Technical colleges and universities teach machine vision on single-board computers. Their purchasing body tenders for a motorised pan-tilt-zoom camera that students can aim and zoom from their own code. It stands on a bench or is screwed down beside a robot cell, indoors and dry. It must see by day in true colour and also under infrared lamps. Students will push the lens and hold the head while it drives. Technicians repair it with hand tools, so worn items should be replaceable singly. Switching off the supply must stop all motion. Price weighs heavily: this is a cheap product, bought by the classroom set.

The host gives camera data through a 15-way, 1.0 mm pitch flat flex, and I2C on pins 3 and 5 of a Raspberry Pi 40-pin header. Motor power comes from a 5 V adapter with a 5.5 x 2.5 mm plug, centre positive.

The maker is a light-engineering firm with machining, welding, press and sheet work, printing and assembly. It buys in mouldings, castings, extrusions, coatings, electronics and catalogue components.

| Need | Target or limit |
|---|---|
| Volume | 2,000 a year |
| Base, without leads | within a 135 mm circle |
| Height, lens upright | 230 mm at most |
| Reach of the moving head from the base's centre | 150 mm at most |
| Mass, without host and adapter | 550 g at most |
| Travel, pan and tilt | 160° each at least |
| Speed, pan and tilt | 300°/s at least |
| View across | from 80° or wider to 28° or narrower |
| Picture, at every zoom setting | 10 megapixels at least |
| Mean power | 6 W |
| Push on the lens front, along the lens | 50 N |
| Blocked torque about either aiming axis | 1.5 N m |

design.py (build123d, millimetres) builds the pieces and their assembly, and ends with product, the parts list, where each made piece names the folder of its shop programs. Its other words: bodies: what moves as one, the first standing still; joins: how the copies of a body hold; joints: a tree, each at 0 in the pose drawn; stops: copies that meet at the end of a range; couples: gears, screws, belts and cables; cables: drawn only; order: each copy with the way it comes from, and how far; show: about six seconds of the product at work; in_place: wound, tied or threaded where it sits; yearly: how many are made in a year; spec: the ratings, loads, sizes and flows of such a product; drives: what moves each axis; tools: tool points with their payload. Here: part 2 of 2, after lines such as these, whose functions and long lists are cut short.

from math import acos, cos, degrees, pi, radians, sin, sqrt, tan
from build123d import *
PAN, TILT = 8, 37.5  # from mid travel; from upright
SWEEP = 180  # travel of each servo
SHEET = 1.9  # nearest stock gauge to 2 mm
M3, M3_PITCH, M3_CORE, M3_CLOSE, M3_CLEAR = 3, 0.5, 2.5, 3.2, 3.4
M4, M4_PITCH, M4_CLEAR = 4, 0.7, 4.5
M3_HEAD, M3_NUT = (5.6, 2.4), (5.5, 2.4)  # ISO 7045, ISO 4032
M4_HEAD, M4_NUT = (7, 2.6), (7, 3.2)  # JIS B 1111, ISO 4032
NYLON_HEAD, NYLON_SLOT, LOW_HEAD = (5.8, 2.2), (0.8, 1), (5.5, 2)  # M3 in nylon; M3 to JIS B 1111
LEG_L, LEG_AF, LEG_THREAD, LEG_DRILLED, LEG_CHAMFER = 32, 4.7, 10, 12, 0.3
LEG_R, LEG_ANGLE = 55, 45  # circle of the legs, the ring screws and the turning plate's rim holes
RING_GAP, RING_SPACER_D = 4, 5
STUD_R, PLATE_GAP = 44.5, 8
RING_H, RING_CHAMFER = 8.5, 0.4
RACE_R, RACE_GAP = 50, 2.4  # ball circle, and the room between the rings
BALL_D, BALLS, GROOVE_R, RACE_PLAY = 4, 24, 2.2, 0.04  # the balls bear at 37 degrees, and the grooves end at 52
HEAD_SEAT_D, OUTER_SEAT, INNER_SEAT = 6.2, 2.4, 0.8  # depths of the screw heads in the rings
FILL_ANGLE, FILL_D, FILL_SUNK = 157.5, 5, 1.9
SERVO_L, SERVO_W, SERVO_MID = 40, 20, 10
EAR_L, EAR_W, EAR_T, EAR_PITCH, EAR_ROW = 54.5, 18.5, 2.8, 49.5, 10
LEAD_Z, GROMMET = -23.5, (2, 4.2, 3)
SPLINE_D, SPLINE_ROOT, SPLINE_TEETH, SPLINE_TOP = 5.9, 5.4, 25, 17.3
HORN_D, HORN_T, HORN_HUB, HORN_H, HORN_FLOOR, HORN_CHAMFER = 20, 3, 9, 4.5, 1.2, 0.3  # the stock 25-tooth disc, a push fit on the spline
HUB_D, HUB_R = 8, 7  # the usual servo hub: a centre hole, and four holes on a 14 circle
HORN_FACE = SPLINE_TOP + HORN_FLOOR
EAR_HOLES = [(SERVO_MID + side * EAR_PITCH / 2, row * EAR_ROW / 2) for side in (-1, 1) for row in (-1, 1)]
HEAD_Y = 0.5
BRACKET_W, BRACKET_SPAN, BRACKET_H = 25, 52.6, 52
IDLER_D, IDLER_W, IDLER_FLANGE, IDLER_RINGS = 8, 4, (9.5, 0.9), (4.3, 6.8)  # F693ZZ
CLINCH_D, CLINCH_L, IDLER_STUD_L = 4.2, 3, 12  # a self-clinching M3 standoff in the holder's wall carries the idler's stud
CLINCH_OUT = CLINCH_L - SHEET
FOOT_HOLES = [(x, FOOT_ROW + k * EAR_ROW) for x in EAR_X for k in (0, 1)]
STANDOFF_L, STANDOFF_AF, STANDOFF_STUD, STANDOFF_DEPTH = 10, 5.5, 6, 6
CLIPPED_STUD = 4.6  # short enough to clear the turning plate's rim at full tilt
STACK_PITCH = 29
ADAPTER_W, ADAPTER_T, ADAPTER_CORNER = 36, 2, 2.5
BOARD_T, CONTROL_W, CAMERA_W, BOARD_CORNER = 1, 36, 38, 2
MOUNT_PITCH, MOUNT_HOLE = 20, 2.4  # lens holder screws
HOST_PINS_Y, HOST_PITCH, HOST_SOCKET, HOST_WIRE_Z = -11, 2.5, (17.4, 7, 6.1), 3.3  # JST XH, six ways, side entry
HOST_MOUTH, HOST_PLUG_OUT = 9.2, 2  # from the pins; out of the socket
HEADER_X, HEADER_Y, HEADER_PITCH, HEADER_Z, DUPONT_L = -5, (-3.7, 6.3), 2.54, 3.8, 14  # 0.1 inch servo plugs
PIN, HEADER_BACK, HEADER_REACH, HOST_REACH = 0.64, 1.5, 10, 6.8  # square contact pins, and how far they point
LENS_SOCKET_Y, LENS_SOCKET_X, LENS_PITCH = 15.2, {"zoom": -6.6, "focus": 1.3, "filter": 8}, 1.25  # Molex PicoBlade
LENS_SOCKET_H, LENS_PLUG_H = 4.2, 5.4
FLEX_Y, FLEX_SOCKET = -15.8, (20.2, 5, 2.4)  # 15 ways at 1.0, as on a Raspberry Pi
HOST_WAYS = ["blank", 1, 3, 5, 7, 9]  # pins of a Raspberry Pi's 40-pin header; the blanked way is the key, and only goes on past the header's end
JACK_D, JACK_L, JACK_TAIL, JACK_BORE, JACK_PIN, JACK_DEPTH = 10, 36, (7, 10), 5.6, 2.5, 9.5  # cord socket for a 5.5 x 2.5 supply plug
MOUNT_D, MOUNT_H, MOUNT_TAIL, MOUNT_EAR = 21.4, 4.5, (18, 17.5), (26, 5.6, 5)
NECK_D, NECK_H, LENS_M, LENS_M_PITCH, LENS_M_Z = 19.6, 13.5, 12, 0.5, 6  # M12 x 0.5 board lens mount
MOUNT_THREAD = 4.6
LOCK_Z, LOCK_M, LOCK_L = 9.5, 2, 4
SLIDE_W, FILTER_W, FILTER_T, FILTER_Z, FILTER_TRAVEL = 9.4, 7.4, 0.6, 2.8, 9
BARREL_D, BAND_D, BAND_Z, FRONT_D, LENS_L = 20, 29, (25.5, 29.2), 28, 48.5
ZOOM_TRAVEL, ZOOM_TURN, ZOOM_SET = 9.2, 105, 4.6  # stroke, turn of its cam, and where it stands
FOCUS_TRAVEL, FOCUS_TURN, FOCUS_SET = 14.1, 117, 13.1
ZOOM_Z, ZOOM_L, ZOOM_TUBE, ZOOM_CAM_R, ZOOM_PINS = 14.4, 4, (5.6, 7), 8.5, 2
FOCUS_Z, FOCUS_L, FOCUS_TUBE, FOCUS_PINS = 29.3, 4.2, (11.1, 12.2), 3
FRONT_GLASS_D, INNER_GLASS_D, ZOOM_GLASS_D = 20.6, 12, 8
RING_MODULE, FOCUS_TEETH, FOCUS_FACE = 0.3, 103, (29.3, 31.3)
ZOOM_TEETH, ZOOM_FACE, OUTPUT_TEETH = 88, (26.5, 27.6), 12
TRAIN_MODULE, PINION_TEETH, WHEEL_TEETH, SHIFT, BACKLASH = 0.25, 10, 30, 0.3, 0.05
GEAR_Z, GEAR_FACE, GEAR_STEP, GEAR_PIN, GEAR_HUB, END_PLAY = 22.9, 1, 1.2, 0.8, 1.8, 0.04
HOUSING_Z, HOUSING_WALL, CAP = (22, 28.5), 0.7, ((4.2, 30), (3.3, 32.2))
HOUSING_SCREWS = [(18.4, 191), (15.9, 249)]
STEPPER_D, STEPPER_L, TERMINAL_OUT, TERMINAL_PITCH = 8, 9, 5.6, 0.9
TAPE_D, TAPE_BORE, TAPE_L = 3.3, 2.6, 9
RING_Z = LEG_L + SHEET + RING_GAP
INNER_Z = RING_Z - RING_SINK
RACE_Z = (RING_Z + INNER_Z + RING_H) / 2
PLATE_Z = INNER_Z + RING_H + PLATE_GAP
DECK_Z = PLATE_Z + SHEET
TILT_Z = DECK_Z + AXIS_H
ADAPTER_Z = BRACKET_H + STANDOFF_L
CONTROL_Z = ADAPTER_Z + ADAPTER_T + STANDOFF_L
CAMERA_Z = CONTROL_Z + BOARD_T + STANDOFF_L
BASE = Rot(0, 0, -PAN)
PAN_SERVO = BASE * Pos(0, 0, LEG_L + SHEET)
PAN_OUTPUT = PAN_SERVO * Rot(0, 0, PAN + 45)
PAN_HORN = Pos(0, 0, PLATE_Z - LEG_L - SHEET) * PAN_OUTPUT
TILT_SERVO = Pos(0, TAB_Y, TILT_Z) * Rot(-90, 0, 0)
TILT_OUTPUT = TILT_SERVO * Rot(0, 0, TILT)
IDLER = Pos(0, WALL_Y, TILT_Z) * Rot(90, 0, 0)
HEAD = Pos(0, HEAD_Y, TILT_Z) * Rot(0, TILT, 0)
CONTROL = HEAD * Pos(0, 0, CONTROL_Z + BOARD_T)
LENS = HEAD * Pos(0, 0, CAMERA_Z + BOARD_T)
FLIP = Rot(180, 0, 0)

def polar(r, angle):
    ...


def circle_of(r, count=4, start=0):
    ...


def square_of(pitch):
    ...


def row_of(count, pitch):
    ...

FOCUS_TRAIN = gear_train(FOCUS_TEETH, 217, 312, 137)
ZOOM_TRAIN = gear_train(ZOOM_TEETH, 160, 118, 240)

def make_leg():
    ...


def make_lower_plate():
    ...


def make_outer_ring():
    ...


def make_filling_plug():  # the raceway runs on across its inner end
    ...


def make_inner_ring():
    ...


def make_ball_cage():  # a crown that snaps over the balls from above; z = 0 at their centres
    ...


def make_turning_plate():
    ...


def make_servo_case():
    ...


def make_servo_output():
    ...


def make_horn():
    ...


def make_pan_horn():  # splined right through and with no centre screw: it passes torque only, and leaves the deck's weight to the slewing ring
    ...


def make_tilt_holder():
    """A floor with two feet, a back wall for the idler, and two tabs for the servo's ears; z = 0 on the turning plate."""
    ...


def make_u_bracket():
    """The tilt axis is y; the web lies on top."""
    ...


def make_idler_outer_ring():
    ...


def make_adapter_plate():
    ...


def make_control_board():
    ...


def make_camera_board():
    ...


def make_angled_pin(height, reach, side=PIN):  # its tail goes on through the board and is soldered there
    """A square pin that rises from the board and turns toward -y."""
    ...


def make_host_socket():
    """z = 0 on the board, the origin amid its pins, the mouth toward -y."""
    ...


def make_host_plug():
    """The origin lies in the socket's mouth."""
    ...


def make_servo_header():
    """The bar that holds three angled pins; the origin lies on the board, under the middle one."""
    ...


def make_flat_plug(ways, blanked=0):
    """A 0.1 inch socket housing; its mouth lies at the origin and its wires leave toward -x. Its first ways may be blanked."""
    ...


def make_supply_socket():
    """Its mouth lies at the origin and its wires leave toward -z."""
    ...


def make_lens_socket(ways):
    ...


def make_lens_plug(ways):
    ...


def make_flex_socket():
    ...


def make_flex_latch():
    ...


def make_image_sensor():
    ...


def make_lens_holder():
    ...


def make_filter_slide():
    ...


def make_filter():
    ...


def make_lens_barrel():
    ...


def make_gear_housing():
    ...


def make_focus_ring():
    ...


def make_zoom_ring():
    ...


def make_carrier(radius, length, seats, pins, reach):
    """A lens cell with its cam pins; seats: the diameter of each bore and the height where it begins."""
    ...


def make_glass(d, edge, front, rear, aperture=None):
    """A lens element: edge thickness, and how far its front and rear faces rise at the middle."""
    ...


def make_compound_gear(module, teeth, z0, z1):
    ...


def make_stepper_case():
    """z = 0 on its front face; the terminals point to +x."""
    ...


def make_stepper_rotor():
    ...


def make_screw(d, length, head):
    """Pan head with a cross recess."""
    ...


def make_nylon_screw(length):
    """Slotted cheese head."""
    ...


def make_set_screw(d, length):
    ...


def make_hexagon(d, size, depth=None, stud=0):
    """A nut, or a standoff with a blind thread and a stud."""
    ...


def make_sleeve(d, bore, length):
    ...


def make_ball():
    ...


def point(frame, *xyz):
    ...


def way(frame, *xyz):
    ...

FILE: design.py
def wires(d, colours, stations):
    """One cable for each colour. A station: body, middle, direction (None: along the neighbours), and each wire's offset."""
    cables = []
    for k, colour in enumerate(colours):
        through = []
        for i, (body, at, along, offsets) in enumerate(stations):
            along = Vector(along) if along else (Vector(stations[i + 1][1]) - Vector(at)).normalized() + (Vector(at) - Vector(stations[i - 1][1])).normalized()
            through.append([body, list(Vector(at) + offsets[k]), list(along.normalized())])
        cables.append({"d": d, "finish": f"{colour} plastic", "through": through})
    return cables


def flat(across, count, pitch):
    return [Vector(across).normalized() * step for step in row_of(count, pitch)]


RIBBON_WIRE_D, SERVO_WIRE_D, THIN_WIRE_D = 1.3, 1.1, 0.7
RIBBON_COLOURS = ["#f08a12", "#f2d21b", "#1f9d55", "#1c4fc4", "#8a4f93", "#a9a9ad"]
SERVO_COLOURS = ["#f5a81c", "#d8341c", "#6b3a26"]
FOCUS_COLOURS, ZOOM_COLOURS = ["#1c1c1c", "#6fa0dc", "#d8341c", "#9a6fc0"], ["#f2d21b", "#f08a12", "#1f9d55", "#1c4fc4"]
HOST_PLUG = CONTROL * Pos(0, HOST_PINS_Y - HOST_MOUTH, HOST_WIRE_Z)
HEADERS = [CONTROL * Pos(HEADER_X, y, 0) for y in HEADER_Y]  # tilt, pan
SERVO_PLUGS = [header * Pos(-HEADER_BACK - HEADER_PITCH, 0, HEADER_Z) for header in HEADERS]
LENS_SOCKETS = {name: CONTROL * Pos(x, LENS_SOCKET_Y, 0) for name, x in LENS_SOCKET_X.items()}
FAR_PLUG = Pos(-8, 92, HEADER_PITCH / 2) * Rot(0, 0, 90)  # for the host's I2C; it lies behind the base
JACK = Pos(-30, 108, JACK_D / 2) * Rot(-90, 0, 0)  # for the supply; it lies behind the base
TAPES = [LENS * Plane(at, z_dir=along).location for at, along in (((-37, 4, 19.5), (-8, 4.5, 1)), ((-50.5, 43.5, 19), (6, 8, -2)))]

# The leads hang free: body, middle and the direction across the wires
RIBBON_WAY = [("head", (43, -29, 123), (0.8, 0, -0.6)), ("head", (33, -40, 111), (0.8, 0, -0.6)), ("head", (19, -50, 92), (0.8, 0, -0.6)),
              ("base", (4, -60, 68), (0.8, 0, -0.5)), ("base", (-9, -68, 45), (0.8, 0.1, -0.5)), ("base", (-21, -73, 24), (0.9, -0.2, -0.4)),
              ("base", (-23, -67, 10), (0.9, -0.3, -0.2)), ("base", (-19, -52, 3), (1, -0.2, -0.3)), ("base", (-16, -32, 1), (1, -0.1, 0)), ("base", (-18, 30, 1), (1, 0, 0))]
LINK_LOOP = (-22, 61, 7)
UNDER_ARM_Z = DECK_Z + SERVO_WIRE_D / 2  # the tilt servo's lead is laid flat on the deck where the idler arm sweeps over it, 0.9 clear at full back tilt
TILT_LEAD_WAY = [("pan", (-19, -14, 69), (0, -0.2, -1)), ("pan", (-27, -12, 63), (0.5, -0.6, -0.6)), ("pan", (-32, -16, 58), (0.95, -0.2, -0.2)),
                 ("pan", (-31, -23, UNDER_ARM_Z), (0.95, 0.3, 0)), ("pan", (-26, -31, UNDER_ARM_Z), (0.8, 0.6, 0)), ("pan", (-12, -40, 59), (0.1, 0.7, -0.7)),
                 ("pan", (14, -40, 62), (0, -0.4, -0.9)), ("pan", (26, -44, 63), (0, -0.2, -1)), ("pan", (26, -55, 65), (0.1, -0.2, -1)),
                 ("pan", (15, -59, 68), (0, -0.4, -0.9)), ("pan", (-16, -62, 81), (-0.3, -0.4, -0.9)), ("pan", (-29, -59, 94), (-0.6, 0.4, -0.6)),
                 ("pan", (-31, -51, 110), (-0.7, 0.6, -0.3)), ("pan", (-20, -38, 124), (-0.6, 0.7, 0.3)), ("head", (1, -23, 132), (-0.6, 0.6, 0.5)),
                 ("head", (11, -9, 147), (-0.7, 0.5, 0.4)), ("head", (19, -4, 151), (-0.2, 1, 0.2))]
PAN_LEAD_WAY = [("base", (-26, -2, 9.5), (-0.6, 0.8, 0)), ("base", (-32, -18, 8), (-0.7, 0.7, 0)), ("base", (-48, -22, 7), (0.3, 1, 0)),  # 55 of slack lie under the base
                ("base", (-62, -8, 7), (0.9, 0.4, 0)), ("base", (-64, 12, 10), (1, 0, 0)), ("base", (-59, 30, 19), (1, 0, -0.1)), ("base", (-54, 45, 36), (1, 0.3, 0)),
                ("base", (-43, 35, 75), (0.7, 0.7, 0.3)), ("base", (-34, 20, 104), (0.6, 0.7, 0.2)), ("base", (-23, 13, 123), (0.5, 0.9, 0)),
                ("head", (-2, 7, 137), (0, 0.9, 0.4)), ("head", (15, 7, 151), (0, 1, 0.2))]


def flat_lead(d, colours, first, free, *last):
    return wires(d, colours, [first, *[(body, at, None, flat(across, len(colours), d)) for body, at, across in free], *last])


def host_lead():
    """Ground, ground, SCL, SDA, 5 V, 5 V. At its far end the ribbon parts: the bus goes to the host's plug, the rest to the supply socket, and a link carries ground from one to the other."""
    header = {pin: point(FAR_PLUG, 1.5 - DUPONT_L, y, 0) for pin, y in zip(HOST_WAYS, row_of(len(HOST_WAYS), HEADER_PITCH))}
    lugs = [point(JACK, x, y, JACK_TAIL[1] - JACK_L) for x, y in circle_of(RIBBON_WIRE_D + 0.2, 5, 150)]  # three on the sleeve, two on the pin
    along, ends = way(JACK, 0, 0, 1), [*lugs[:2], header[5], header[3], *lugs[3:]]
    start = ("head", point(HOST_PLUG, 0, 1.5 - HOST_PLUG_OUT, 0), way(HEAD, 0, -1, 0), flat(way(HEAD, 1, 0, 0), 6, HOST_PITCH))
    short_of = lambda spots, back: ("base", -along * back, along, spots)
    ribbon = flat_lead(RIBBON_WIRE_D, RIBBON_COLOURS, start, RIBBON_WAY, short_of(ends, JACK_TAIL[1] + 4), short_of(ends, 0))
    link = wires(RIBBON_WIRE_D, ["#1c1c1c"], [("base", lugs[2] - along * back, -along, [Vector()]) for back in (0, JACK_TAIL[1] + 4)]
                 + [("base", LINK_LOOP, (1, 0, 0), [Vector()]), short_of([header[9]], JACK_TAIL[1]), short_of([header[9]], 0)])
    return ribbon + link


def servo_lead(body, servo, free, plug):
    """From the servo's grommet to its plug: signal, supply and ground."""
    return flat_lead(SERVO_WIRE_D, SERVO_COLOURS, (body, point(servo, SERVO_MID - SERVO_L / 2 - GROMMET[0], 0, LEAD_Z), way(servo, -1, 0, 0), flat(way(servo, 0, 1, 0), 3, SERVO_WIRE_D)),
                     free, ("head", point(plug, -DUPONT_L + 1.5, 0, 0), way(plug, 1, 0, 0), flat(way(plug, 0, 1, 0), 3, HEADER_PITCH)))


def lens_plug_end(name, count):
    """Thin wires come in under the camera board and drop into their plug."""
    socket = LENS_SOCKETS[name]
    spread = flat(way(socket, 1, 0, 0), count, LENS_PITCH)
    return [("head", point(socket, 0, 6, LENS_PLUG_H + 3), way(socket, 0, -1, 0), spread), ("head", point(socket, 0, 3, LENS_PLUG_H + 3), way(socket, 0, -1, 0), spread),
            ("head", point(socket, 0, 0, LENS_PLUG_H), way(socket, 0, 0, -1), spread)]


def stepper_lead(name, train, colours, half):
    """Four of the eight taped wires that arch from the steppers to the control board."""
    stepper = LENS * train["stepper"]
    bundle = lambda out: [Vector(out).normalized() * a + way(LENS, 0, 0, b) for a, b in circle_of(1, 8, 22.5 + 180 * half)[:4]]
    free = lambda at, out: ("head", point(LENS, *at), None, bundle(way(LENS, *out)))
    taped = lambda tape, z: ("head", point(tape, 0, 0, z), way(tape, 0, 0, 1), bundle(way(LENS, 0, 0, 1).cross(way(tape, 0, 0, 1))))
    return wires(THIN_WIRE_D, colours, [
        ("head", point(stepper, TERMINAL_OUT, 0, -STEPPER_L / 2), way(stepper, 1, 0, 0), flat(way(stepper, 0, 1, 0), 4, TERMINAL_PITCH)),
        free((-26, -1.5, 18), (-0.3, -1, 0)), taped(TAPES[0], 0), taped(TAPES[0], TAPE_L), free((-55, 24, 21), (-1, -0.2, 0)), taped(TAPES[1], 0), taped(TAPES[1], TAPE_L),
        free((-21, 62, 7), (0, 1, 0)), free((-7, 54, 0), (0.8, 0.6, 0)), free((-2, 36, -3), (1, 0.1, 0)), *lens_plug_end(name, 4)])


def filter_lead():
    spread = flat(way(LENS, 1, 0, 0), 2, LENS_PITCH)
    return wires(THIN_WIRE_D, ["#1c4fc4", "#f2f2f2"], [
        ("head", point(LENS, 4, MOUNT_TAIL[1], MOUNT_H + 3), way(LENS, 0, 1, 0), spread), ("head", point(LENS, 6, 28, 3), way(LENS, 0, 0, -1), spread), *lens_plug_end("filter", 2)])


BALL_ANGLES = [FILL_ANGLE - PAN + 360 * (k + 0.5) / BALLS for k in range(BALLS)]
LEG_SPOTS = [BASE * Pos(x, y) for x, y in circle_of(LEG_R, start=LEG_ANGLE)]
STUD_SPOTS = [Pos(x, y) for x, y in circle_of(STUD_R)]
HUB_SPOTS = [Pos(x, y) for x, y in circle_of(HUB_R)]
EAR_SPOTS = [Pos(x, y) for x, y in EAR_HOLES]
FOOT_SPOTS = [Pos(x, y) for x, y in FOOT_HOLES]
STACK_SPOTS = [HEAD * Pos(x, y) for x, y in square_of(STACK_PITCH)]
FOCUS_CELL, ZOOM_CELL = LENS * Pos(0, 0, FOCUS_Z + FOCUS_SET), LENS * Pos(0, 0, ZOOM_Z + ZOOM_SET)
OUTPUT_Z = GEAR_Z + 2 * GEAR_STEP

if __name__ == "__main__":
    leg, ball = make_leg(), make_ball()
    servo_case, servo_output = make_servo_case(), make_servo_output()
    ring_screw, horn_screw, m4_screw = make_screw(M3, 20, M3_HEAD), make_screw(M3, 6, M3_HEAD), make_screw(M4, 8, M4_HEAD)
    hub_screw, m3_nut, m4_nut = make_screw(M3, 8, LOW_HEAD), make_hexagon(M3, M3_NUT), make_hexagon(M4, M4_NUT)
    nylon_screw, holder_screw, housing_screw = make_nylon_screw(6), make_screw(2, 5, (4, 1.6)), make_screw(1.4, 3, (2.4, 0.6))
    standoff, clipped_standoff = (make_hexagon(M3, (STANDOFF_AF, STANDOFF_L), STANDOFF_DEPTH, stud) for stud in (STANDOFF_STUD, CLIPPED_STUD))
    plate_spacer = make_hexagon(M3, (STANDOFF_AF, PLATE_GAP))
    ring_spacer = make_sleeve(RING_SPACER_D, M3_CLOSE, RING_GAP)
    host_pin, header_pin = make_angled_pin(HOST_WIRE_Z, HOST_REACH), make_angled_pin(HEADER_Z, HEADER_REACH)
    header, servo_plug, tape = make_servo_header(), make_flat_plug(3), make_sleeve(TAPE_D, TAPE_BORE, TAPE_L)
    stepper_socket, stepper_plug = make_lens_socket(4), make_lens_plug(4)
    stepper_case, stepper_rotor = make_stepper_case(), make_stepper_rotor()
    lens_gear = make_compound_gear(TRAIN_MODULE, PINION_TEETH, GEAR_FACE, GEAR_FACE + GEAR_STEP)
    zoom_glass = make_glass(ZOOM_GLASS_D, 0.8, 0.5, -0.3)
    trains = (FOCUS_TRAIN, ZOOM_TRAIN)
    assembly = Compound(children=[
        BASE * Pos(0, 0, LEG_L) * make_lower_plate(),  # Lower plate-1
        *[spot * leg for spot in LEG_SPOTS],  # Leg
        *[spot * Pos(0, 0, LEG_L + SHEET) * ring_spacer for spot in LEG_SPOTS],  # Ring spacer
        BASE * Pos(0, 0, RING_Z) * make_outer_ring(),  # Outer ring-1
        *[spot * Pos(0, 0, RING_Z + RING_H - OUTER_SEAT) * ring_screw for spot in LEG_SPOTS],  # Ring screw
        BASE * Pos(0, 0, RING_Z) * make_filling_plug(),  # Filling plug-1
        *[Pos(*polar(RACE_R, angle), RACE_Z) * ball for angle in BALL_ANGLES],  # Ball
        Pos(0, 0, RACE_Z) * Rot(0, 0, FILL_ANGLE - PAN) * make_ball_cage(),  # Ball cage-1
        Pos(0, 0, INNER_Z) * make_inner_ring(),  # Inner ring-1
        *[spot * Pos(0, 0, INNER_Z + INNER_SEAT) * FLIP * ring_screw for spot in STUD_SPOTS],  # Ring screw
        *[spot * Pos(0, 0, INNER_Z + RING_H) * plate_spacer for spot in STUD_SPOTS],  # Plate spacer
        Pos(0, 0, PLATE_Z) * make_turning_plate(),  # Turning plate-1
        *[spot * Pos(0, 0, DECK_Z) * m3_nut for spot in STUD_SPOTS],  # Plate nut
        *[place * servo_case for place in (PAN_SERVO, TILT_SERVO)],  # Servo case
        *[place * servo_output for place in (PAN_OUTPUT, TILT_OUTPUT)],  # Servo output
        PAN_HORN * make_pan_horn(),  # Pan horn-1
        *[PAN_HORN * spot * Pos(0, 0, 2 * SHEET) * hub_screw for spot in HUB_SPOTS],  # Hub screw, thread lock
        TILT_OUTPUT * Pos(0, 0, HORN_FACE) * make_horn(),  # Horn-1
        TILT_OUTPUT * Pos(0, 0, HORN_FACE) * horn_screw,  # Horn screw, thread lock-1
        *[TILT_OUTPUT * spot * Pos(0, 0, HORN_FACE + SHEET) * horn_screw for spot in HUB_SPOTS],  # Horn screw, thread lock
        *[PAN_SERVO * spot * Pos(0, 0, EAR_T) * m4_screw for spot in EAR_SPOTS],  # Pan servo screw, thread lock
        *[PAN_SERVO * spot * Pos(0, 0, -SHEET) * FLIP * m4_nut for spot in EAR_SPOTS],  # M4 nut
        Pos(0, 0, DECK_Z) * make_tilt_holder(),  # Tilt holder-1
        *[spot * Pos(0, 0, DECK_Z + SHEET) * m4_screw for spot in FOOT_SPOTS],  # Holder screw, thread lock
        *[spot * Pos(0, 0, PLATE_Z) * FLIP * Rot(0, 0, 30) * m4_nut for spot in FOOT_SPOTS],  # M4 nut
        *[TILT_SERVO * spot * Pos(0, 0, EAR_T) * m4_screw for spot in EAR_SPOTS],  # Holder screw, thread lock
        *[TILT_SERVO * spot * Pos(0, 0, -SHEET) * FLIP * Rot(0, 0, 30) * m4_nut for spot in EAR_SPOTS],  # M4 nut
        IDLER * Pos(0, 0, -SHEET) * make_sleeve(CLINCH_D, M3, CLINCH_L),  # Idler standoff-1
        IDLER * Pos(0, 0, IDLER_STUD_L - SHEET) * make_set_screw(M3, IDLER_STUD_L),  # Idler screw, thread lock-1
        IDLER * Pos(0, 0, CLINCH_OUT) * make_sleeve(IDLER_RINGS[0], M3, IDLER_W),  # Idler bearing inner ring-1
        IDLER * Pos(0, 0, CLINCH_OUT + IDLER_W) * FLIP * make_idler_outer_ring(),  # Idler bearing outer ring-1
        IDLER * Pos(0, 0, CLINCH_OUT + IDLER_W) * m3_nut,  # Idler nut-1
        HEAD * make_u_bracket(),  # U-bracket-1
        *[HEAD * spot * Pos(0, 0, BRACKET_H - SHEET) * FLIP * nylon_screw for spot in HUB_SPOTS],  # Nylon screw
        *[HEAD * spot * Pos(0, 0, ADAPTER_Z) * FLIP * standoff for spot in HUB_SPOTS],  # Standoff
        HEAD * Pos(0, 0, ADAPTER_Z) * make_adapter_plate(),  # Adapter plate-1
        *[HEAD * spot * Pos(0, 0, ADAPTER_Z + ADAPTER_T) * m3_nut for spot in HUB_SPOTS],  # Nylon nut
        *[spot * Pos(0, 0, ADAPTER_Z) * FLIP * m3_nut for spot in STACK_SPOTS],  # Nylon nut
        *[spot * Pos(0, 0, CONTROL_Z - STANDOFF_L) * clipped_standoff for spot in STACK_SPOTS],  # Clipped standoff
        *[spot * Pos(0, 0, CAMERA_Z - STANDOFF_L) * standoff for spot in STACK_SPOTS],  # Standoff
        HEAD * Pos(0, 0, CONTROL_Z) * make_control_board(),  # Control board-1
        CONTROL * Pos(0, HOST_PINS_Y, 0) * make_host_socket(),  # Host socket-1
        *[CONTROL * Pos(x, HOST_PINS_Y, 0) * host_pin for x in row_of(6, HOST_PITCH)],  # Host socket pin
        HOST_PLUG * make_host_plug(),  # Ribbon plug-1
        FAR_PLUG * make_flat_plug(len(HOST_WAYS), blanked=1),  # Host header plug-1
        JACK * make_supply_socket(),  # Supply socket-1
        *[place * Rot(0, 0, -90) * header for place in HEADERS],  # Servo header
        *[place * Pos(0, y) * Rot(0, 0, -90) * header_pin for place in HEADERS for y in row_of(3, HEADER_PITCH)],  # Servo header pin
        *[place * servo_plug for place in SERVO_PLUGS],  # Servo plug
        *[LENS_SOCKETS[name] * stepper_socket for name in ("focus", "zoom")],  # Stepper socket
        *[LENS_SOCKETS[name] * stepper_plug for name in ("focus", "zoom")],  # Stepper plug
        LENS_SOCKETS["filter"] * make_lens_socket(2),  # Filter socket-1
        LENS_SOCKETS["filter"] * make_lens_plug(2),  # Filter plug-1
        *[place * tape for place in TAPES],  # Harness tape
        HEAD * Pos(0, 0, CAMERA_Z) * make_camera_board(),  # Camera board-1
        *[spot * Pos(0, 0, CAMERA_Z + BOARD_T) * nylon_screw for spot in STACK_SPOTS],  # Nylon screw
        LENS * Pos(0, FLEX_Y, 0) * make_flex_socket(),  # Flex socket-1
        LENS * Pos(0, FLEX_Y, 0) * make_flex_latch(),  # Flex socket latch-1
        LENS * make_image_sensor(),  # Image sensor-1
        LENS * make_lens_holder(),  # Lens holder-1
        LENS * Pos(0, 0, FILTER_Z) * make_filter_slide(),  # Filter slide-1
        LENS * Pos(0, 0, FILTER_Z) * make_filter(),  # Infrared filter-1
        *[LENS * Pos(x, y, -BOARD_T) * FLIP * holder_screw for x, y in circle_of(MOUNT_PITCH / 2, 2)],  # Lens holder screw
        LENS * Pos(LENS_M / 2 + LOCK_L, 0, LOCK_Z) * Rot(0, 90, 0) * make_set_screw(LOCK_M, LOCK_L),  # Lens lock screw-1
        LENS * make_lens_barrel(),  # Lens barrel-1
        LENS * make_gear_housing(),  # Lens gear housing-1
        *[LENS * Pos(*polar(*spot), HOUSING_Z[1]) * housing_screw for spot in HOUSING_SCREWS],  # Lens housing screw
        LENS * Pos(0, 0, LENS_M_Z + 0.5) * zoom_glass,  # Rear lens element-1
        LENS * make_focus_ring(),  # Focus ring-1
        FOCUS_CELL * make_carrier(FOCUS_TUBE[0], FOCUS_L, [(INNER_GLASS_D - 1, 0), (INNER_GLASS_D, 0.4), (FRONT_GLASS_D, 2.4)], FOCUS_PINS, FOCUS_TUBE[1] + 0.8),  # Focus carrier-1
        FOCUS_CELL * Pos(0, 0, 2.4) * make_glass(FRONT_GLASS_D, 1.2, 1.2, 1.5, 14),  # Front lens element-1
        FOCUS_CELL * Pos(0, 0, 0.4) * make_glass(INNER_GLASS_D, 1.2, 0.9, 0.5, INNER_GLASS_D - 1),  # Second lens element-1
        LENS * make_zoom_ring(),  # Zoom ring-1
        ZOOM_CELL * make_carrier(ZOOM_TUBE[0], ZOOM_L, [(ZOOM_GLASS_D - 1, 0), (ZOOM_GLASS_D, 0.6)], ZOOM_PINS, ZOOM_CAM_R - 0.2),  # Zoom carrier-1
        *[ZOOM_CELL * Pos(0, 0, z) * zoom_glass for z in (0.7, 2.6)],  # Zoom lens element
        *[LENS * train["stepper"] * stepper_case for train in trains],  # Lens stepper
        *[LENS * train["rotor"] * stepper_rotor for train in trains],  # Lens stepper rotor
        *[LENS * train["first"] * lens_gear for train in trains],  # Lens first gear
        *[LENS * train["second"] * lens_gear for train in trains],  # Lens second gear
        LENS * FOCUS_TRAIN["output"] * make_compound_gear(RING_MODULE, OUTPUT_TEETH, FOCUS_FACE[0] - OUTPUT_Z, FOCUS_FACE[1] - OUTPUT_Z),  # Focus output gear-1
        LENS * ZOOM_TRAIN["output"] * make_compound_gear(RING_MODULE, OUTPUT_TEETH, GEAR_FACE, ZOOM_FACE[1] - OUTPUT_Z),  # Zoom output gear-1
    ])


def copies(name, first, last=None):
    return [f"{name}-{k}" for k in (range(first, last + 1) if last else range(1, first + 1))]


def made(folder, material, finish):
    return {"folder": folder, "material": material, "finish": finish}


def bought(name, material, finish, grams, *threads):
    return {"bought": name, "material": material, "finish": finish, "grams": grams, **({"threads": list(threads)} if threads else {})}


def thread(male, d, pitch, z0, z1, x=0, y=0):
    return {"male": male, "d": d, "pitch": pitch, "from": [x, y, z0], "to": [x, y, z1]}


def put(names, start=(0, 0, 1), travel=30):
    return {"put": [names] if isinstance(names, str) else names, "from": list(start), "travel": travel}


def lens_drive(name, k, train, ring_teeth, travel, turn, setting):
    """Bodies, joints and couples of the zoom or the focus: stepper, three stages, ring, cam and carrier."""
    title = name.capitalize()
    chain = [(f"{name} ring", f"{title} ring-1", LENS), (f"{name} output gear", f"{title} output gear-1", LENS * train["output"]),
             (f"{name} second gear", f"Lens second gear-{k}", LENS * train["second"]), (f"{name} first gear", f"Lens first gear-{k}", LENS * train["first"]),
             (f"{name} rotor", f"Lens stepper rotor-{k}", LENS * train["rotor"])]
    ratios = [-ring_teeth / OUTPUT_TEETH] + 3 * [-WHEEL_TEETH / PINION_TEETH]
    return {"bodies": {body: [copy] for body, copy, _ in chain},
            "joints": [{"name": name, "type": "slide", "on": "head", "moves": f"{name} group", "at": list(point(LENS, 0, 0, BAND_Z[1])), "axis": OPTIC, "range": [-setting, travel - setting]},
                       *[{"name": body, "type": "hinge", "on": "head", "moves": body, "at": list(place.position), "axis": OPTIC} for body, _, place in chain]],
            "couples": [{"follows": chain[0][0], "drive": name, "ratio": -turn / travel, "between": [chain[0][1], f"{title} carrier-1"], "unit": True},
                        *[{"follows": b[0], "drive": a[0], "ratio": ratio, "between": [b[1], a[1]], "unit": True} for a, b, ratio in zip(chain, chain[1:], ratios)]]}


OPTIC, BACK = list(way(HEAD, 0, 0, 1)), list(way(HEAD, 0, 0, -1))
FOCUS = lens_drive("focus", 1, FOCUS_TRAIN, FOCUS_TEETH, FOCUS_TRAVEL, FOCUS_TURN, FOCUS_SET)
ZOOM = lens_drive("zoom", 2, ZOOM_TRAIN, ZOOM_TEETH, ZOOM_TRAVEL, ZOOM_TURN, ZOOM_SET)
SERVO = "digital hobby servo, standard size, metal gears 275:1, potentiometer, 180 deg, 1.5 N m, 5 V 1.8 A"
ZOOM_LENS = "motorised zoom lens M12, 91 to 25 deg, two 8 mm steppers 5 V 0.15 A with spur gearbox and helical cams"
FILTER_HOLDER = "M12 lens holder with infrared-cut filter and latching solenoid actuator 5 V 0.1 A"
SLEWING_RING = "aluminium turntable ball bearing (lazy Susan) 120 x 79 x 8.5, one row of 4 mm steel balls, greased"
IDLER_BEARING = "flanged ball bearing F693ZZ 3 x 8 x 4"
HOST, HEADER = "JST XH side-entry socket S6B-XH-A, 3 A a pin", "pin header 1 x 3, 2.54 mm, angled, 3 A a pin"
FLEX = "flat flex socket, 15 ways, 1.0 mm"
BLACK, WHITE, GREEN, ANODISED, BRIGHT = "#1d1d1f plastic", "#f1f0ea plastic", "#1c7a45 plastic", "#2b2b2d anodised", "nickel"
LENS_FIXED = ["Lens barrel-1", "Lens gear housing-1", *copies("Lens housing screw", 2), "Rear lens element-1", *copies("Lens stepper", 2)]
LENS_MOVING = {"focus group": ["Focus carrier-1", "Front lens element-1", "Second lens element-1"], "zoom group": ["Zoom carrier-1", *copies("Zoom lens element", 2)],
               **FOCUS["bodies"], **ZOOM["bodies"]}
PINS = {"Host socket-1": copies("Host socket pin", 6), "Servo header-1": copies("Servo header pin", 3), "Servo header-2": copies("Servo header pin", 4, 6)}
LENS_PORTS = [*copies("Stepper socket", 2), "Filter socket-1"]
SOLDERED = [*sum(PINS.values(), []), *LENS_PORTS]
SOCKETS = [*PINS, *SOLDERED]
PLUGS = ["Ribbon plug-1", *copies("Servo plug", 2), *copies("Stepper plug", 2), "Filter plug-1"]
RING_PARTS = ["Outer ring-1", "Inner ring-1", *copies("Ball", BALLS), "Ball cage-1", "Filling plug-1"]
BELOW, HORN_SIDE, IDLER_SIDE = (0, 0, -1), (0, 1, 0), (0, -1, 0)

product = {
    "name": "Pan-tilt-zoom camera robot on a slewing base",
    "yearly": 2000,
    "pieces": {
        "Lower plate": made("lower_plate", "aluminium 5052-H32", ANODISED),
        "Leg": {**made("leg", "brass C360", "brass"), "threads": [thread(False, M3, M3_PITCH, 0, LEG_THREAD), thread(False, M3, M3_PITCH, LEG_L, LEG_L - LEG_THREAD)]},
        "Turning plate": made("turning_plate", "aluminium 5052-H32", ANODISED),
        "Pan horn": {**made("pan_horn", "aluminium 6061-T6", "aluminium"), "threads": [thread(False, M3, M3_PITCH, 0, -HORN_T, x, y) for x, y in circle_of(HUB_R)]},
        "Tilt holder": made("tilt_holder", "aluminium 5052-H32", ANODISED),
        "U-bracket": made("u_bracket", "aluminium 5052-H32", ANODISED),
        "Adapter plate": made("adapter_plate", "acrylic", BLACK),
        "Control board": made("control_board", "FR4", GREEN),  # the green of both boards is solder mask
        "Camera board": made("camera_board", "FR4", GREEN),
        "Servo case": bought(SERVO, "PA6-GF30", "#262628 plastic", 57),
        "Servo output": bought(SERVO, "brass", "brass", 3, thread(False, M3, M3_PITCH, SPLINE_TOP, SPLINE_TOP - 6)),
        "Horn": bought("servo disc horn 25T, 20 across, four M3 on a 14 circle, aluminium", "aluminium", "aluminium", 2.5,
                       *[thread(False, M3, M3_PITCH, 0, -HORN_T, x, y) for x, y in circle_of(HUB_R)]),
        "Outer ring": bought(SLEWING_RING, "aluminium", "aluminium", 67),
        "Inner ring": bought(SLEWING_RING, "aluminium", "aluminium", 56),
        "Ball": bought(SLEWING_RING, "bearing steel", "steel", 0.26),
        "Ball cage": bought(SLEWING_RING, "acetal", WHITE, 1.7),
        "Filling plug": bought(SLEWING_RING, "aluminium", "steel", 0.35),
        "Ring screw": {"bought": "ISO7045 M3x20", "finish": BRIGHT},
        "Horn screw, thread lock": {"bought": "ISO7045 M3x6", "finish": BRIGHT},
        "Hub screw, thread lock": bought("pan head screw JIS B 1111 M3 x 8, cross recess", "steel", BRIGHT, 0.6, thread(True, M3, M3_PITCH, 0, -8)),
        "Idler screw, thread lock": {"bought": f"ISO4026 M3x{IDLER_STUD_L}", "finish": BRIGHT},
        **{name: bought("pan head screw JIS B 1111 M4 x 8, cross recess", "steel", BRIGHT, 1.3, thread(True, M4, M4_PITCH, 0, -8)) for name in ("Holder screw, thread lock", "Pan servo screw, thread lock")},
        "Plate nut": {"bought": "ISO4032 M3", "finish": BRIGHT},
        "Idler nut": {"bought": "ISO4032 M3", "finish": BRIGHT},
        "M4 nut": {"bought": "ISO4032 M4", "finish": BRIGHT},
        "Ring spacer": bought("round spacer M3 x 4, bore 3.2, outside 5, nickel-plated brass", "brass", BRIGHT, 0.4),
        "Plate spacer": bought("brass pillar M3 x 8, tapped right through", "brass", "brass", 1.3, thread(False, M3, M3_PITCH, 0, PLATE_GAP)),
        "Idler standoff": {"bought": f"STANDOFF M3x{CLINCH_L}", "finish": BRIGHT},
        "Idler bearing inner ring": bought(IDLER_BEARING, "bearing steel", "steel", 0.2),
        "Idler bearing outer ring": bought(IDLER_BEARING, "bearing steel", "steel", 0.7),
        **{name: bought(f"male-female hexagon standoff M3 x 10 + 6, nylon{more}", "PA6", WHITE, 0.3, thread(True, M3, M3_PITCH, 0, -stud), thread(False, M3, M3_PITCH, STANDOFF_L, STANDOFF_L - STANDOFF_DEPTH))
           for name, stud, more in (("Standoff", STANDOFF_STUD, ""), ("Clipped standoff", CLIPPED_STUD, ", stud clipped flush with its nut"))},
        "Nylon screw": bought("cheese head screw M3 x 6, slotted, nylon", "PA6", WHITE, 0.1, thread(True, M3, M3_PITCH, 0, -6)),
        "Nylon nut": bought("hexagon nut M3, nylon", "PA6", WHITE, 0.05, thread(False, M3, M3_PITCH, 0, M3_NUT[1])),
        "Host socket": bought(HOST, "PA6", WHITE, 0.45),
        "Host socket pin": bought(HOST, "brass", BRIGHT, 0.04),

        "Ribbon plug": bought("JST XH plug XHP-6 with crimp contacts, 3 A a pin", "PA6", WHITE, 0.6),
        "Host header plug": bought("socket housing 1 x 6, 2.54 mm, with crimp contacts and a polarising key, 3 A a pin", "PA6", BLACK, 0.8),
        "Supply socket": bought("DC cord socket 5.5 x 2.5, centre positive, 5 A", "PA6", BLACK, 5),
        "Servo header": bought(HEADER, "PA6", BLACK, 0.12),
        "Servo header pin": bought(HEADER, "brass", "gold", 0.05),
        "Servo plug": bought("servo plug, 3 ways, 2.54 mm, 3 A a pin", "PA6", BLACK, 0.4),
        "Stepper socket": bought("Molex PicoBlade socket 53047, 4 ways, 1 A a pin", "PA6", WHITE, 0.1),
        "Stepper plug": bought("Molex PicoBlade plug 51021, 4 ways, 1 A a pin", "PA6", WHITE, 0.1),
        "Filter socket": bought("Molex PicoBlade socket 53047, 2 ways, 1 A a pin", "PA6", WHITE, 0.06),
        "Filter plug": bought("Molex PicoBlade plug 51021, 2 ways, 1 A a pin", "PA6", WHITE, 0.05),
        "Harness tape": bought("cloth tape wrap, 9 mm", "fabric", WHITE, 0.03),
        "Flex socket": bought(FLEX, "PA6", "#e9e4d6 plastic", 0.4),
        "Flex socket latch": bought(FLEX, "PA6", BLACK, 0.1),
        "Image sensor": bought("CMOS image sensor 13 MP, 1/3 inch, 4160 x 3120", "ceramic", "#23323a plastic", 0.3),
        "Lens holder": bought(FILTER_HOLDER, "PC", BLACK, 5, thread(False, LENS_M, LENS_M_PITCH, NECK_H, LENS_M_Z - 1),
                              *[thread(False, 2, 0.4, 0, MOUNT_THREAD, x, y) for x, y in circle_of(MOUNT_PITCH / 2, 2)],
                              {"male": False, "d": LOCK_M, "pitch": 0.4, "from": [NECK_D / 2 + 1.2, 0, LOCK_Z], "to": [LENS_M / 2, 0, LOCK_Z]}),
        "Filter slide": bought(FILTER_HOLDER, "acetal", BLACK, 0.03),
        "Infrared filter": bought(FILTER_HOLDER, "glass", "clear", 0.1),
        "Lens holder screw": {"bought": "ISO7045 M2x5"},
        "Lens lock screw": {"bought": f"ISO4026 M{LOCK_M}x{LOCK_L}", "finish": "blackened steel"},
        "Lens barrel": bought(ZOOM_LENS, "PC", BLACK, 6.5, thread(True, LENS_M, LENS_M_PITCH, NECK_H, LENS_M_Z)),
        "Lens gear housing": bought(ZOOM_LENS, "PC", BLACK, 2.2),
        "Lens housing screw": bought(ZOOM_LENS, "steel", BRIGHT, 0.05),
        "Focus ring": bought(ZOOM_LENS, "PC", BLACK, 3.6),
        "Focus carrier": bought(ZOOM_LENS, "PC", BLACK, 0.9),
        "Zoom ring": bought(ZOOM_LENS, "PC", BLACK, 1.5),
        "Zoom carrier": bought(ZOOM_LENS, "PC", BLACK, 0.3),
        "Front lens element": bought(ZOOM_LENS, "glass", "clear", 1.5),
        "Second lens element": bought(ZOOM_LENS, "glass", "clear", 0.5),
        "Zoom lens element": bought(ZOOM_LENS, "glass", "clear", 0.2),
        "Rear lens element": bought(ZOOM_LENS, "glass", "clear", 0.2),
        "Lens stepper": bought(ZOOM_LENS, "steel", BRIGHT, 2),
        "Lens stepper rotor": bought(ZOOM_LENS, "steel", "brass", 0.4),
        "Lens first gear": bought(ZOOM_LENS, "acetal", WHITE, 0.07),
        "Lens second gear": bought(ZOOM_LENS, "acetal", WHITE, 0.07),
        "Focus output gear": bought(ZOOM_LENS, "acetal", BLACK, 0.1),
        "Zoom output gear": bought(ZOOM_LENS, "acetal", BLACK, 0.08),
    },
    "bodies": {
        "base": ["Lower plate-1"],
        "pan": ["Inner ring-1", *copies("Ring screw", 5, 8), *copies("Plate spacer", 4), "Turning plate-1", *copies("Plate nut", 4), "Servo output-1", "Pan horn-1",
                *copies("Hub screw, thread lock", 4), "Tilt holder-1", *copies("Holder screw, thread lock", 8), *copies("M4 nut", 5, 12), "Servo case-2", "Idler standoff-1", "Idler screw, thread lock-1",
                "Idler bearing inner ring-1", "Idler nut-1"],
        "head": ["U-bracket-1", "Servo output-2", "Horn-1", *copies("Horn screw, thread lock", 5), "Idler bearing outer ring-1", *copies("Standoff", 8), *copies("Clipped standoff", 4), *copies("Nylon screw", 8),
                 *copies("Nylon nut", 8), "Adapter plate-1", "Control board-1", *SOCKETS, *PLUGS, *copies("Harness tape", 2), "Camera board-1", "Flex socket-1", "Flex socket latch-1",
                 "Image sensor-1", "Lens holder-1", *copies("Lens holder screw", 2), "Lens lock screw-1", *LENS_FIXED],
        "filter": ["Filter slide-1", "Infrared filter-1"],
        **LENS_MOVING,
    },
    # The idler bearing is set in retaining compound, so that it finds its place along the axis and doesn't spring the bracket.
    "joins": [["Idler standoff-1", "Tilt holder-1", "press"], ["Idler bearing outer ring-1", "U-bracket-1", "glue"],
              *[[socket, "Control board-1", "solder"] for socket in SOLDERED], *[[pin, housing, "press"] for housing, pins in PINS.items() for pin in pins],
              ["Ribbon plug-1", "Host socket-1", "press"], *[[f"Servo plug-{k}", pin, "press"] for k in (1, 2) for pin in PINS[f"Servo header-{k}"]],
              *[[plug, socket, "press"] for plug, socket in zip(PLUGS[-3:], LENS_PORTS)], ["Flex socket-1", "Camera board-1", "solder"], ["Image sensor-1", "Camera board-1", "solder"]],
    "joints": [
        {"name": "pan", "type": "hinge", "on": "base", "moves": "pan", "at": [0, 0, RACE_Z], "axis": [0, 0, 1], "range": [-SWEEP / 2 - PAN, SWEEP / 2 - PAN]},
        {"name": "tilt", "type": "hinge", "on": "pan", "moves": "head", "at": [0, HEAD_Y, TILT_Z], "axis": [0, 1, 0], "range": [-SWEEP / 2 - TILT, SWEEP / 2 - TILT]},
        *FOCUS["joints"], *ZOOM["joints"],
        {"name": "filter", "type": "slide", "on": "head", "moves": "filter", "at": list(point(LENS, 0, 0, FILTER_Z)), "axis": [0, 1, 0], "range": [0, FILTER_TRAVEL]},
    ],
    # Pan and tilt end at the lugs inside their servos
    "stops": [{"joint": "focus", "at": at, "between": ["Focus carrier-1", "Lens barrel-1"]} for at in (-FOCUS_SET, FOCUS_TRAVEL - FOCUS_SET)]
             + [{"joint": "zoom", "at": at, "between": ["Zoom carrier-1", "Lens barrel-1"]} for at in (-ZOOM_SET, ZOOM_TRAVEL - ZOOM_SET)]
             + [{"joint": "filter", "at": at, "between": ["Filter slide-1", "Lens holder-1"]} for at in (0, FILTER_TRAVEL)],
    "couples": [*FOCUS["couples"], *ZOOM["couples"]],
    # The servos' peak is their stall, and a third of it is taken as rated. The lens drives are estimates, for 0.2 mN m at each stepper.
    "drives": [
        {"joint": "pan", "by": ["Servo case-1", "Servo output-1"], "rated": 0.5, "peak": 1.5, "speed": 375},
        {"joint": "tilt", "by": ["Servo case-2", "Servo output-2"], "rated": 0.5, "peak": 1.5, "speed": 375},
        {"joint": "focus", "by": ["Lens stepper-1", "Lens stepper rotor-1"], "rated": 2, "peak": 3, "speed": 4},
        {"joint": "zoom", "by": ["Lens stepper-2", "Lens stepper rotor-2"], "rated": 2, "peak": 3, "speed": 3},
        {"joint": "filter", "by": ["Lens holder-1", "Filter slide-1"], "rated": 0.02, "peak": 0.04, "speed": 60},
    ],
    "tools": [{"on": "Lens barrel-1", "at": list(point(LENS, 0, 0, LENS_L - 0.5)), "payload_kg": 0}],  # it carries only its own camera
    # Supply: 5 V, 4.5 A at peak, from an adapter on the supply socket, through two ribbon wires for each pole and a 4 A fuse. The host's plug has only SDA, SCL and ground.
    # 5 V rail: both servos (1.8 A each at stall, each behind a resettable fuse of 1.1 A), two DRV8847 for the steppers (0.3 A each), a DRV8837 for the filter (0.1 A).
    # 3.3 V rail: regulator on the control board, 20 mA, for the microcontroller, which also gives the two servo pulses.
    # Camera board: 3.3 V, 0.3 A from the host through its flex socket, stepped down to 2.8, 1.8 and 1.2 V
    # Each servo reads its own potentiometer; the steppers count from their end stops. There is no brake or stop button: switching off the 5 V stops it.
    "cables": [
        *host_lead(),
        *servo_lead("pan", TILT_SERVO, TILT_LEAD_WAY, SERVO_PLUGS[0]),
        *servo_lead("base", PAN_SERVO, PAN_LEAD_WAY, SERVO_PLUGS[1]),
        *stepper_lead("focus", FOCUS_TRAIN, FOCUS_COLOURS, 0),
        *stepper_lead("zoom", ZOOM_TRAIN, ZOOM_COLOURS, 1),
        *filter_lead(),
    ],
    # Both servos are set to mid travel before their horns go on, and the nuts beside their cases are held with thin pliers.
    # The ring is screwed down first. A centring plug in its bore holds the pan spline on its axis while the servo's nuts are tightened, and is taken out again;
    # a U-shaped gauge on the idler's standoff does the same for the tilt spline.
    # An 8 pin through their centre holes lines up holder and turning plate. The spline then places the deck, and the plate nuts are tightened last.
    # The head is built lens down, so that its plugs are pressed home in the open.
    "order": [
        put("Lower plate-1"), put(copies("Ring spacer", 4)),
        {"group": "slewing ring", "steps": [put(RING_PARTS), put(copies("Ring screw", 5, 8), BELOW), put(copies("Plate spacer", 4))]},
        put("@slewing ring"), put(copies("Ring screw", 4)), put(copies("Leg", 4), BELOW),
        put(["Servo case-1", "Servo output-1"], travel=70), put(copies("Pan servo screw, thread lock", 4)), put(copies("M4 nut", 4), BELOW),
        {"group": "holder", "steps": [put("Tilt holder-1"), put("Idler standoff-1", HORN_SIDE, 12)]},
        {"group": "deck", "steps": [put("Turning plate-1"), put("@holder"), put(copies("Holder screw, thread lock", 4)), put(copies("M4 nut", 5, 8), BELOW),
                                    put("Pan horn-1", BELOW), put(copies("Hub screw, thread lock", 4))]},
        put("@deck"), put(copies("Plate nut", 4)),
        {"group": "tilt servo", "steps": [put(["Servo case-2", "Servo output-2"]), put("Horn-1", HORN_SIDE)]},
        {"put": ["@tilt servo"], "path": [[0, 1.5, 0], [0, 0, 30]]}, put(copies("Holder screw, thread lock", 5, 8), HORN_SIDE),
        {"put": copies("M4 nut", 9, 10), "path": [[0, -4, 0], [-30, 0, 0]]}, {"put": copies("M4 nut", 11, 12), "path": [[0, -4, 0], [30, 0, 0]]},
        {"group": "control", "steps": [put("Control board-1"), put(SOCKETS, OPTIC), put(PLUGS[-3:], OPTIC)]},
        {"group": "adapter", "steps": [put("Adapter plate-1"), put(copies("Standoff", 4), BACK), put(copies("Nylon nut", 4), OPTIC)]},
        {"group": "head", "steps": [
            put("Camera board-1"), put("Image sensor-1", OPTIC), put(["Flex socket-1", "Flex socket latch-1"], OPTIC),
            put(["Lens holder-1", "Filter slide-1", "Infrared filter-1"], OPTIC), put(copies("Lens holder screw", 2), BACK),
            put(copies("Nylon screw", 5, 8), OPTIC), put(copies("Standoff", 5, 8), BACK),
            put([*LENS_FIXED, *[copy for body in LENS_MOVING.values() for copy in body]], OPTIC), put("Lens lock screw-1", way(HEAD, 1, 0, 0), 15),
            put("@control", BACK), put(copies("Clipped standoff", 4), BACK), put("@adapter", BACK), put(copies("Nylon nut", 5, 8), BACK),
            put("U-bracket-1", BACK), put(copies("Nylon screw", 4), BACK, 15)]},
        {"put": ["@head"], "path": [[0, 0.6, 0], list(way(HEAD, 0, 0, 70))]}, put(copies("Horn screw, thread lock", 5), HORN_SIDE),
        put("Idler screw, thread lock-1", IDLER_SIDE), put(["Idler bearing outer ring-1", "Idler bearing inner ring-1"], IDLER_SIDE), put("Idler nut-1", IDLER_SIDE),
        put(copies("Servo plug", 2), way(HEAD, -1, 0, 0)), put("Ribbon plug-1", IDLER_SIDE), {"put": copies("Harness tape", 2), "in_place": "wound"}, put("Host header plug-1"), put("Supply socket-1"),
    ],
    "show": [
        {"move": {"pan": 50, "tilt": 25}, "seconds": 1.2}, {"move": {"zoom": 4, "focus": -9}, "seconds": 0.9}, {"move": {"pan": -60, "tilt": 10, "filter": FILTER_TRAVEL}, "seconds": 1.6},
        {"move": {"tilt": -70, "zoom": -4, "focus": -3}, "seconds": 1.2}, {"move": {"pan": 0, "tilt": 0, "zoom": 0, "focus": 0, "filter": 0}, "seconds": 1.2},
    ],
    "spec": {"grams": 490, "volts": 5, "watts": 6,
             "loads": [{"joint": "pan", "newton_metres": 1.5}, {"joint": "tilt", "newton_metres": 1.5},
                       {"on": "Lens barrel-1", "newtons": 50, "way": BACK, "at": list(point(LENS, 0, 0, LENS_L - 0.5))}]},
}
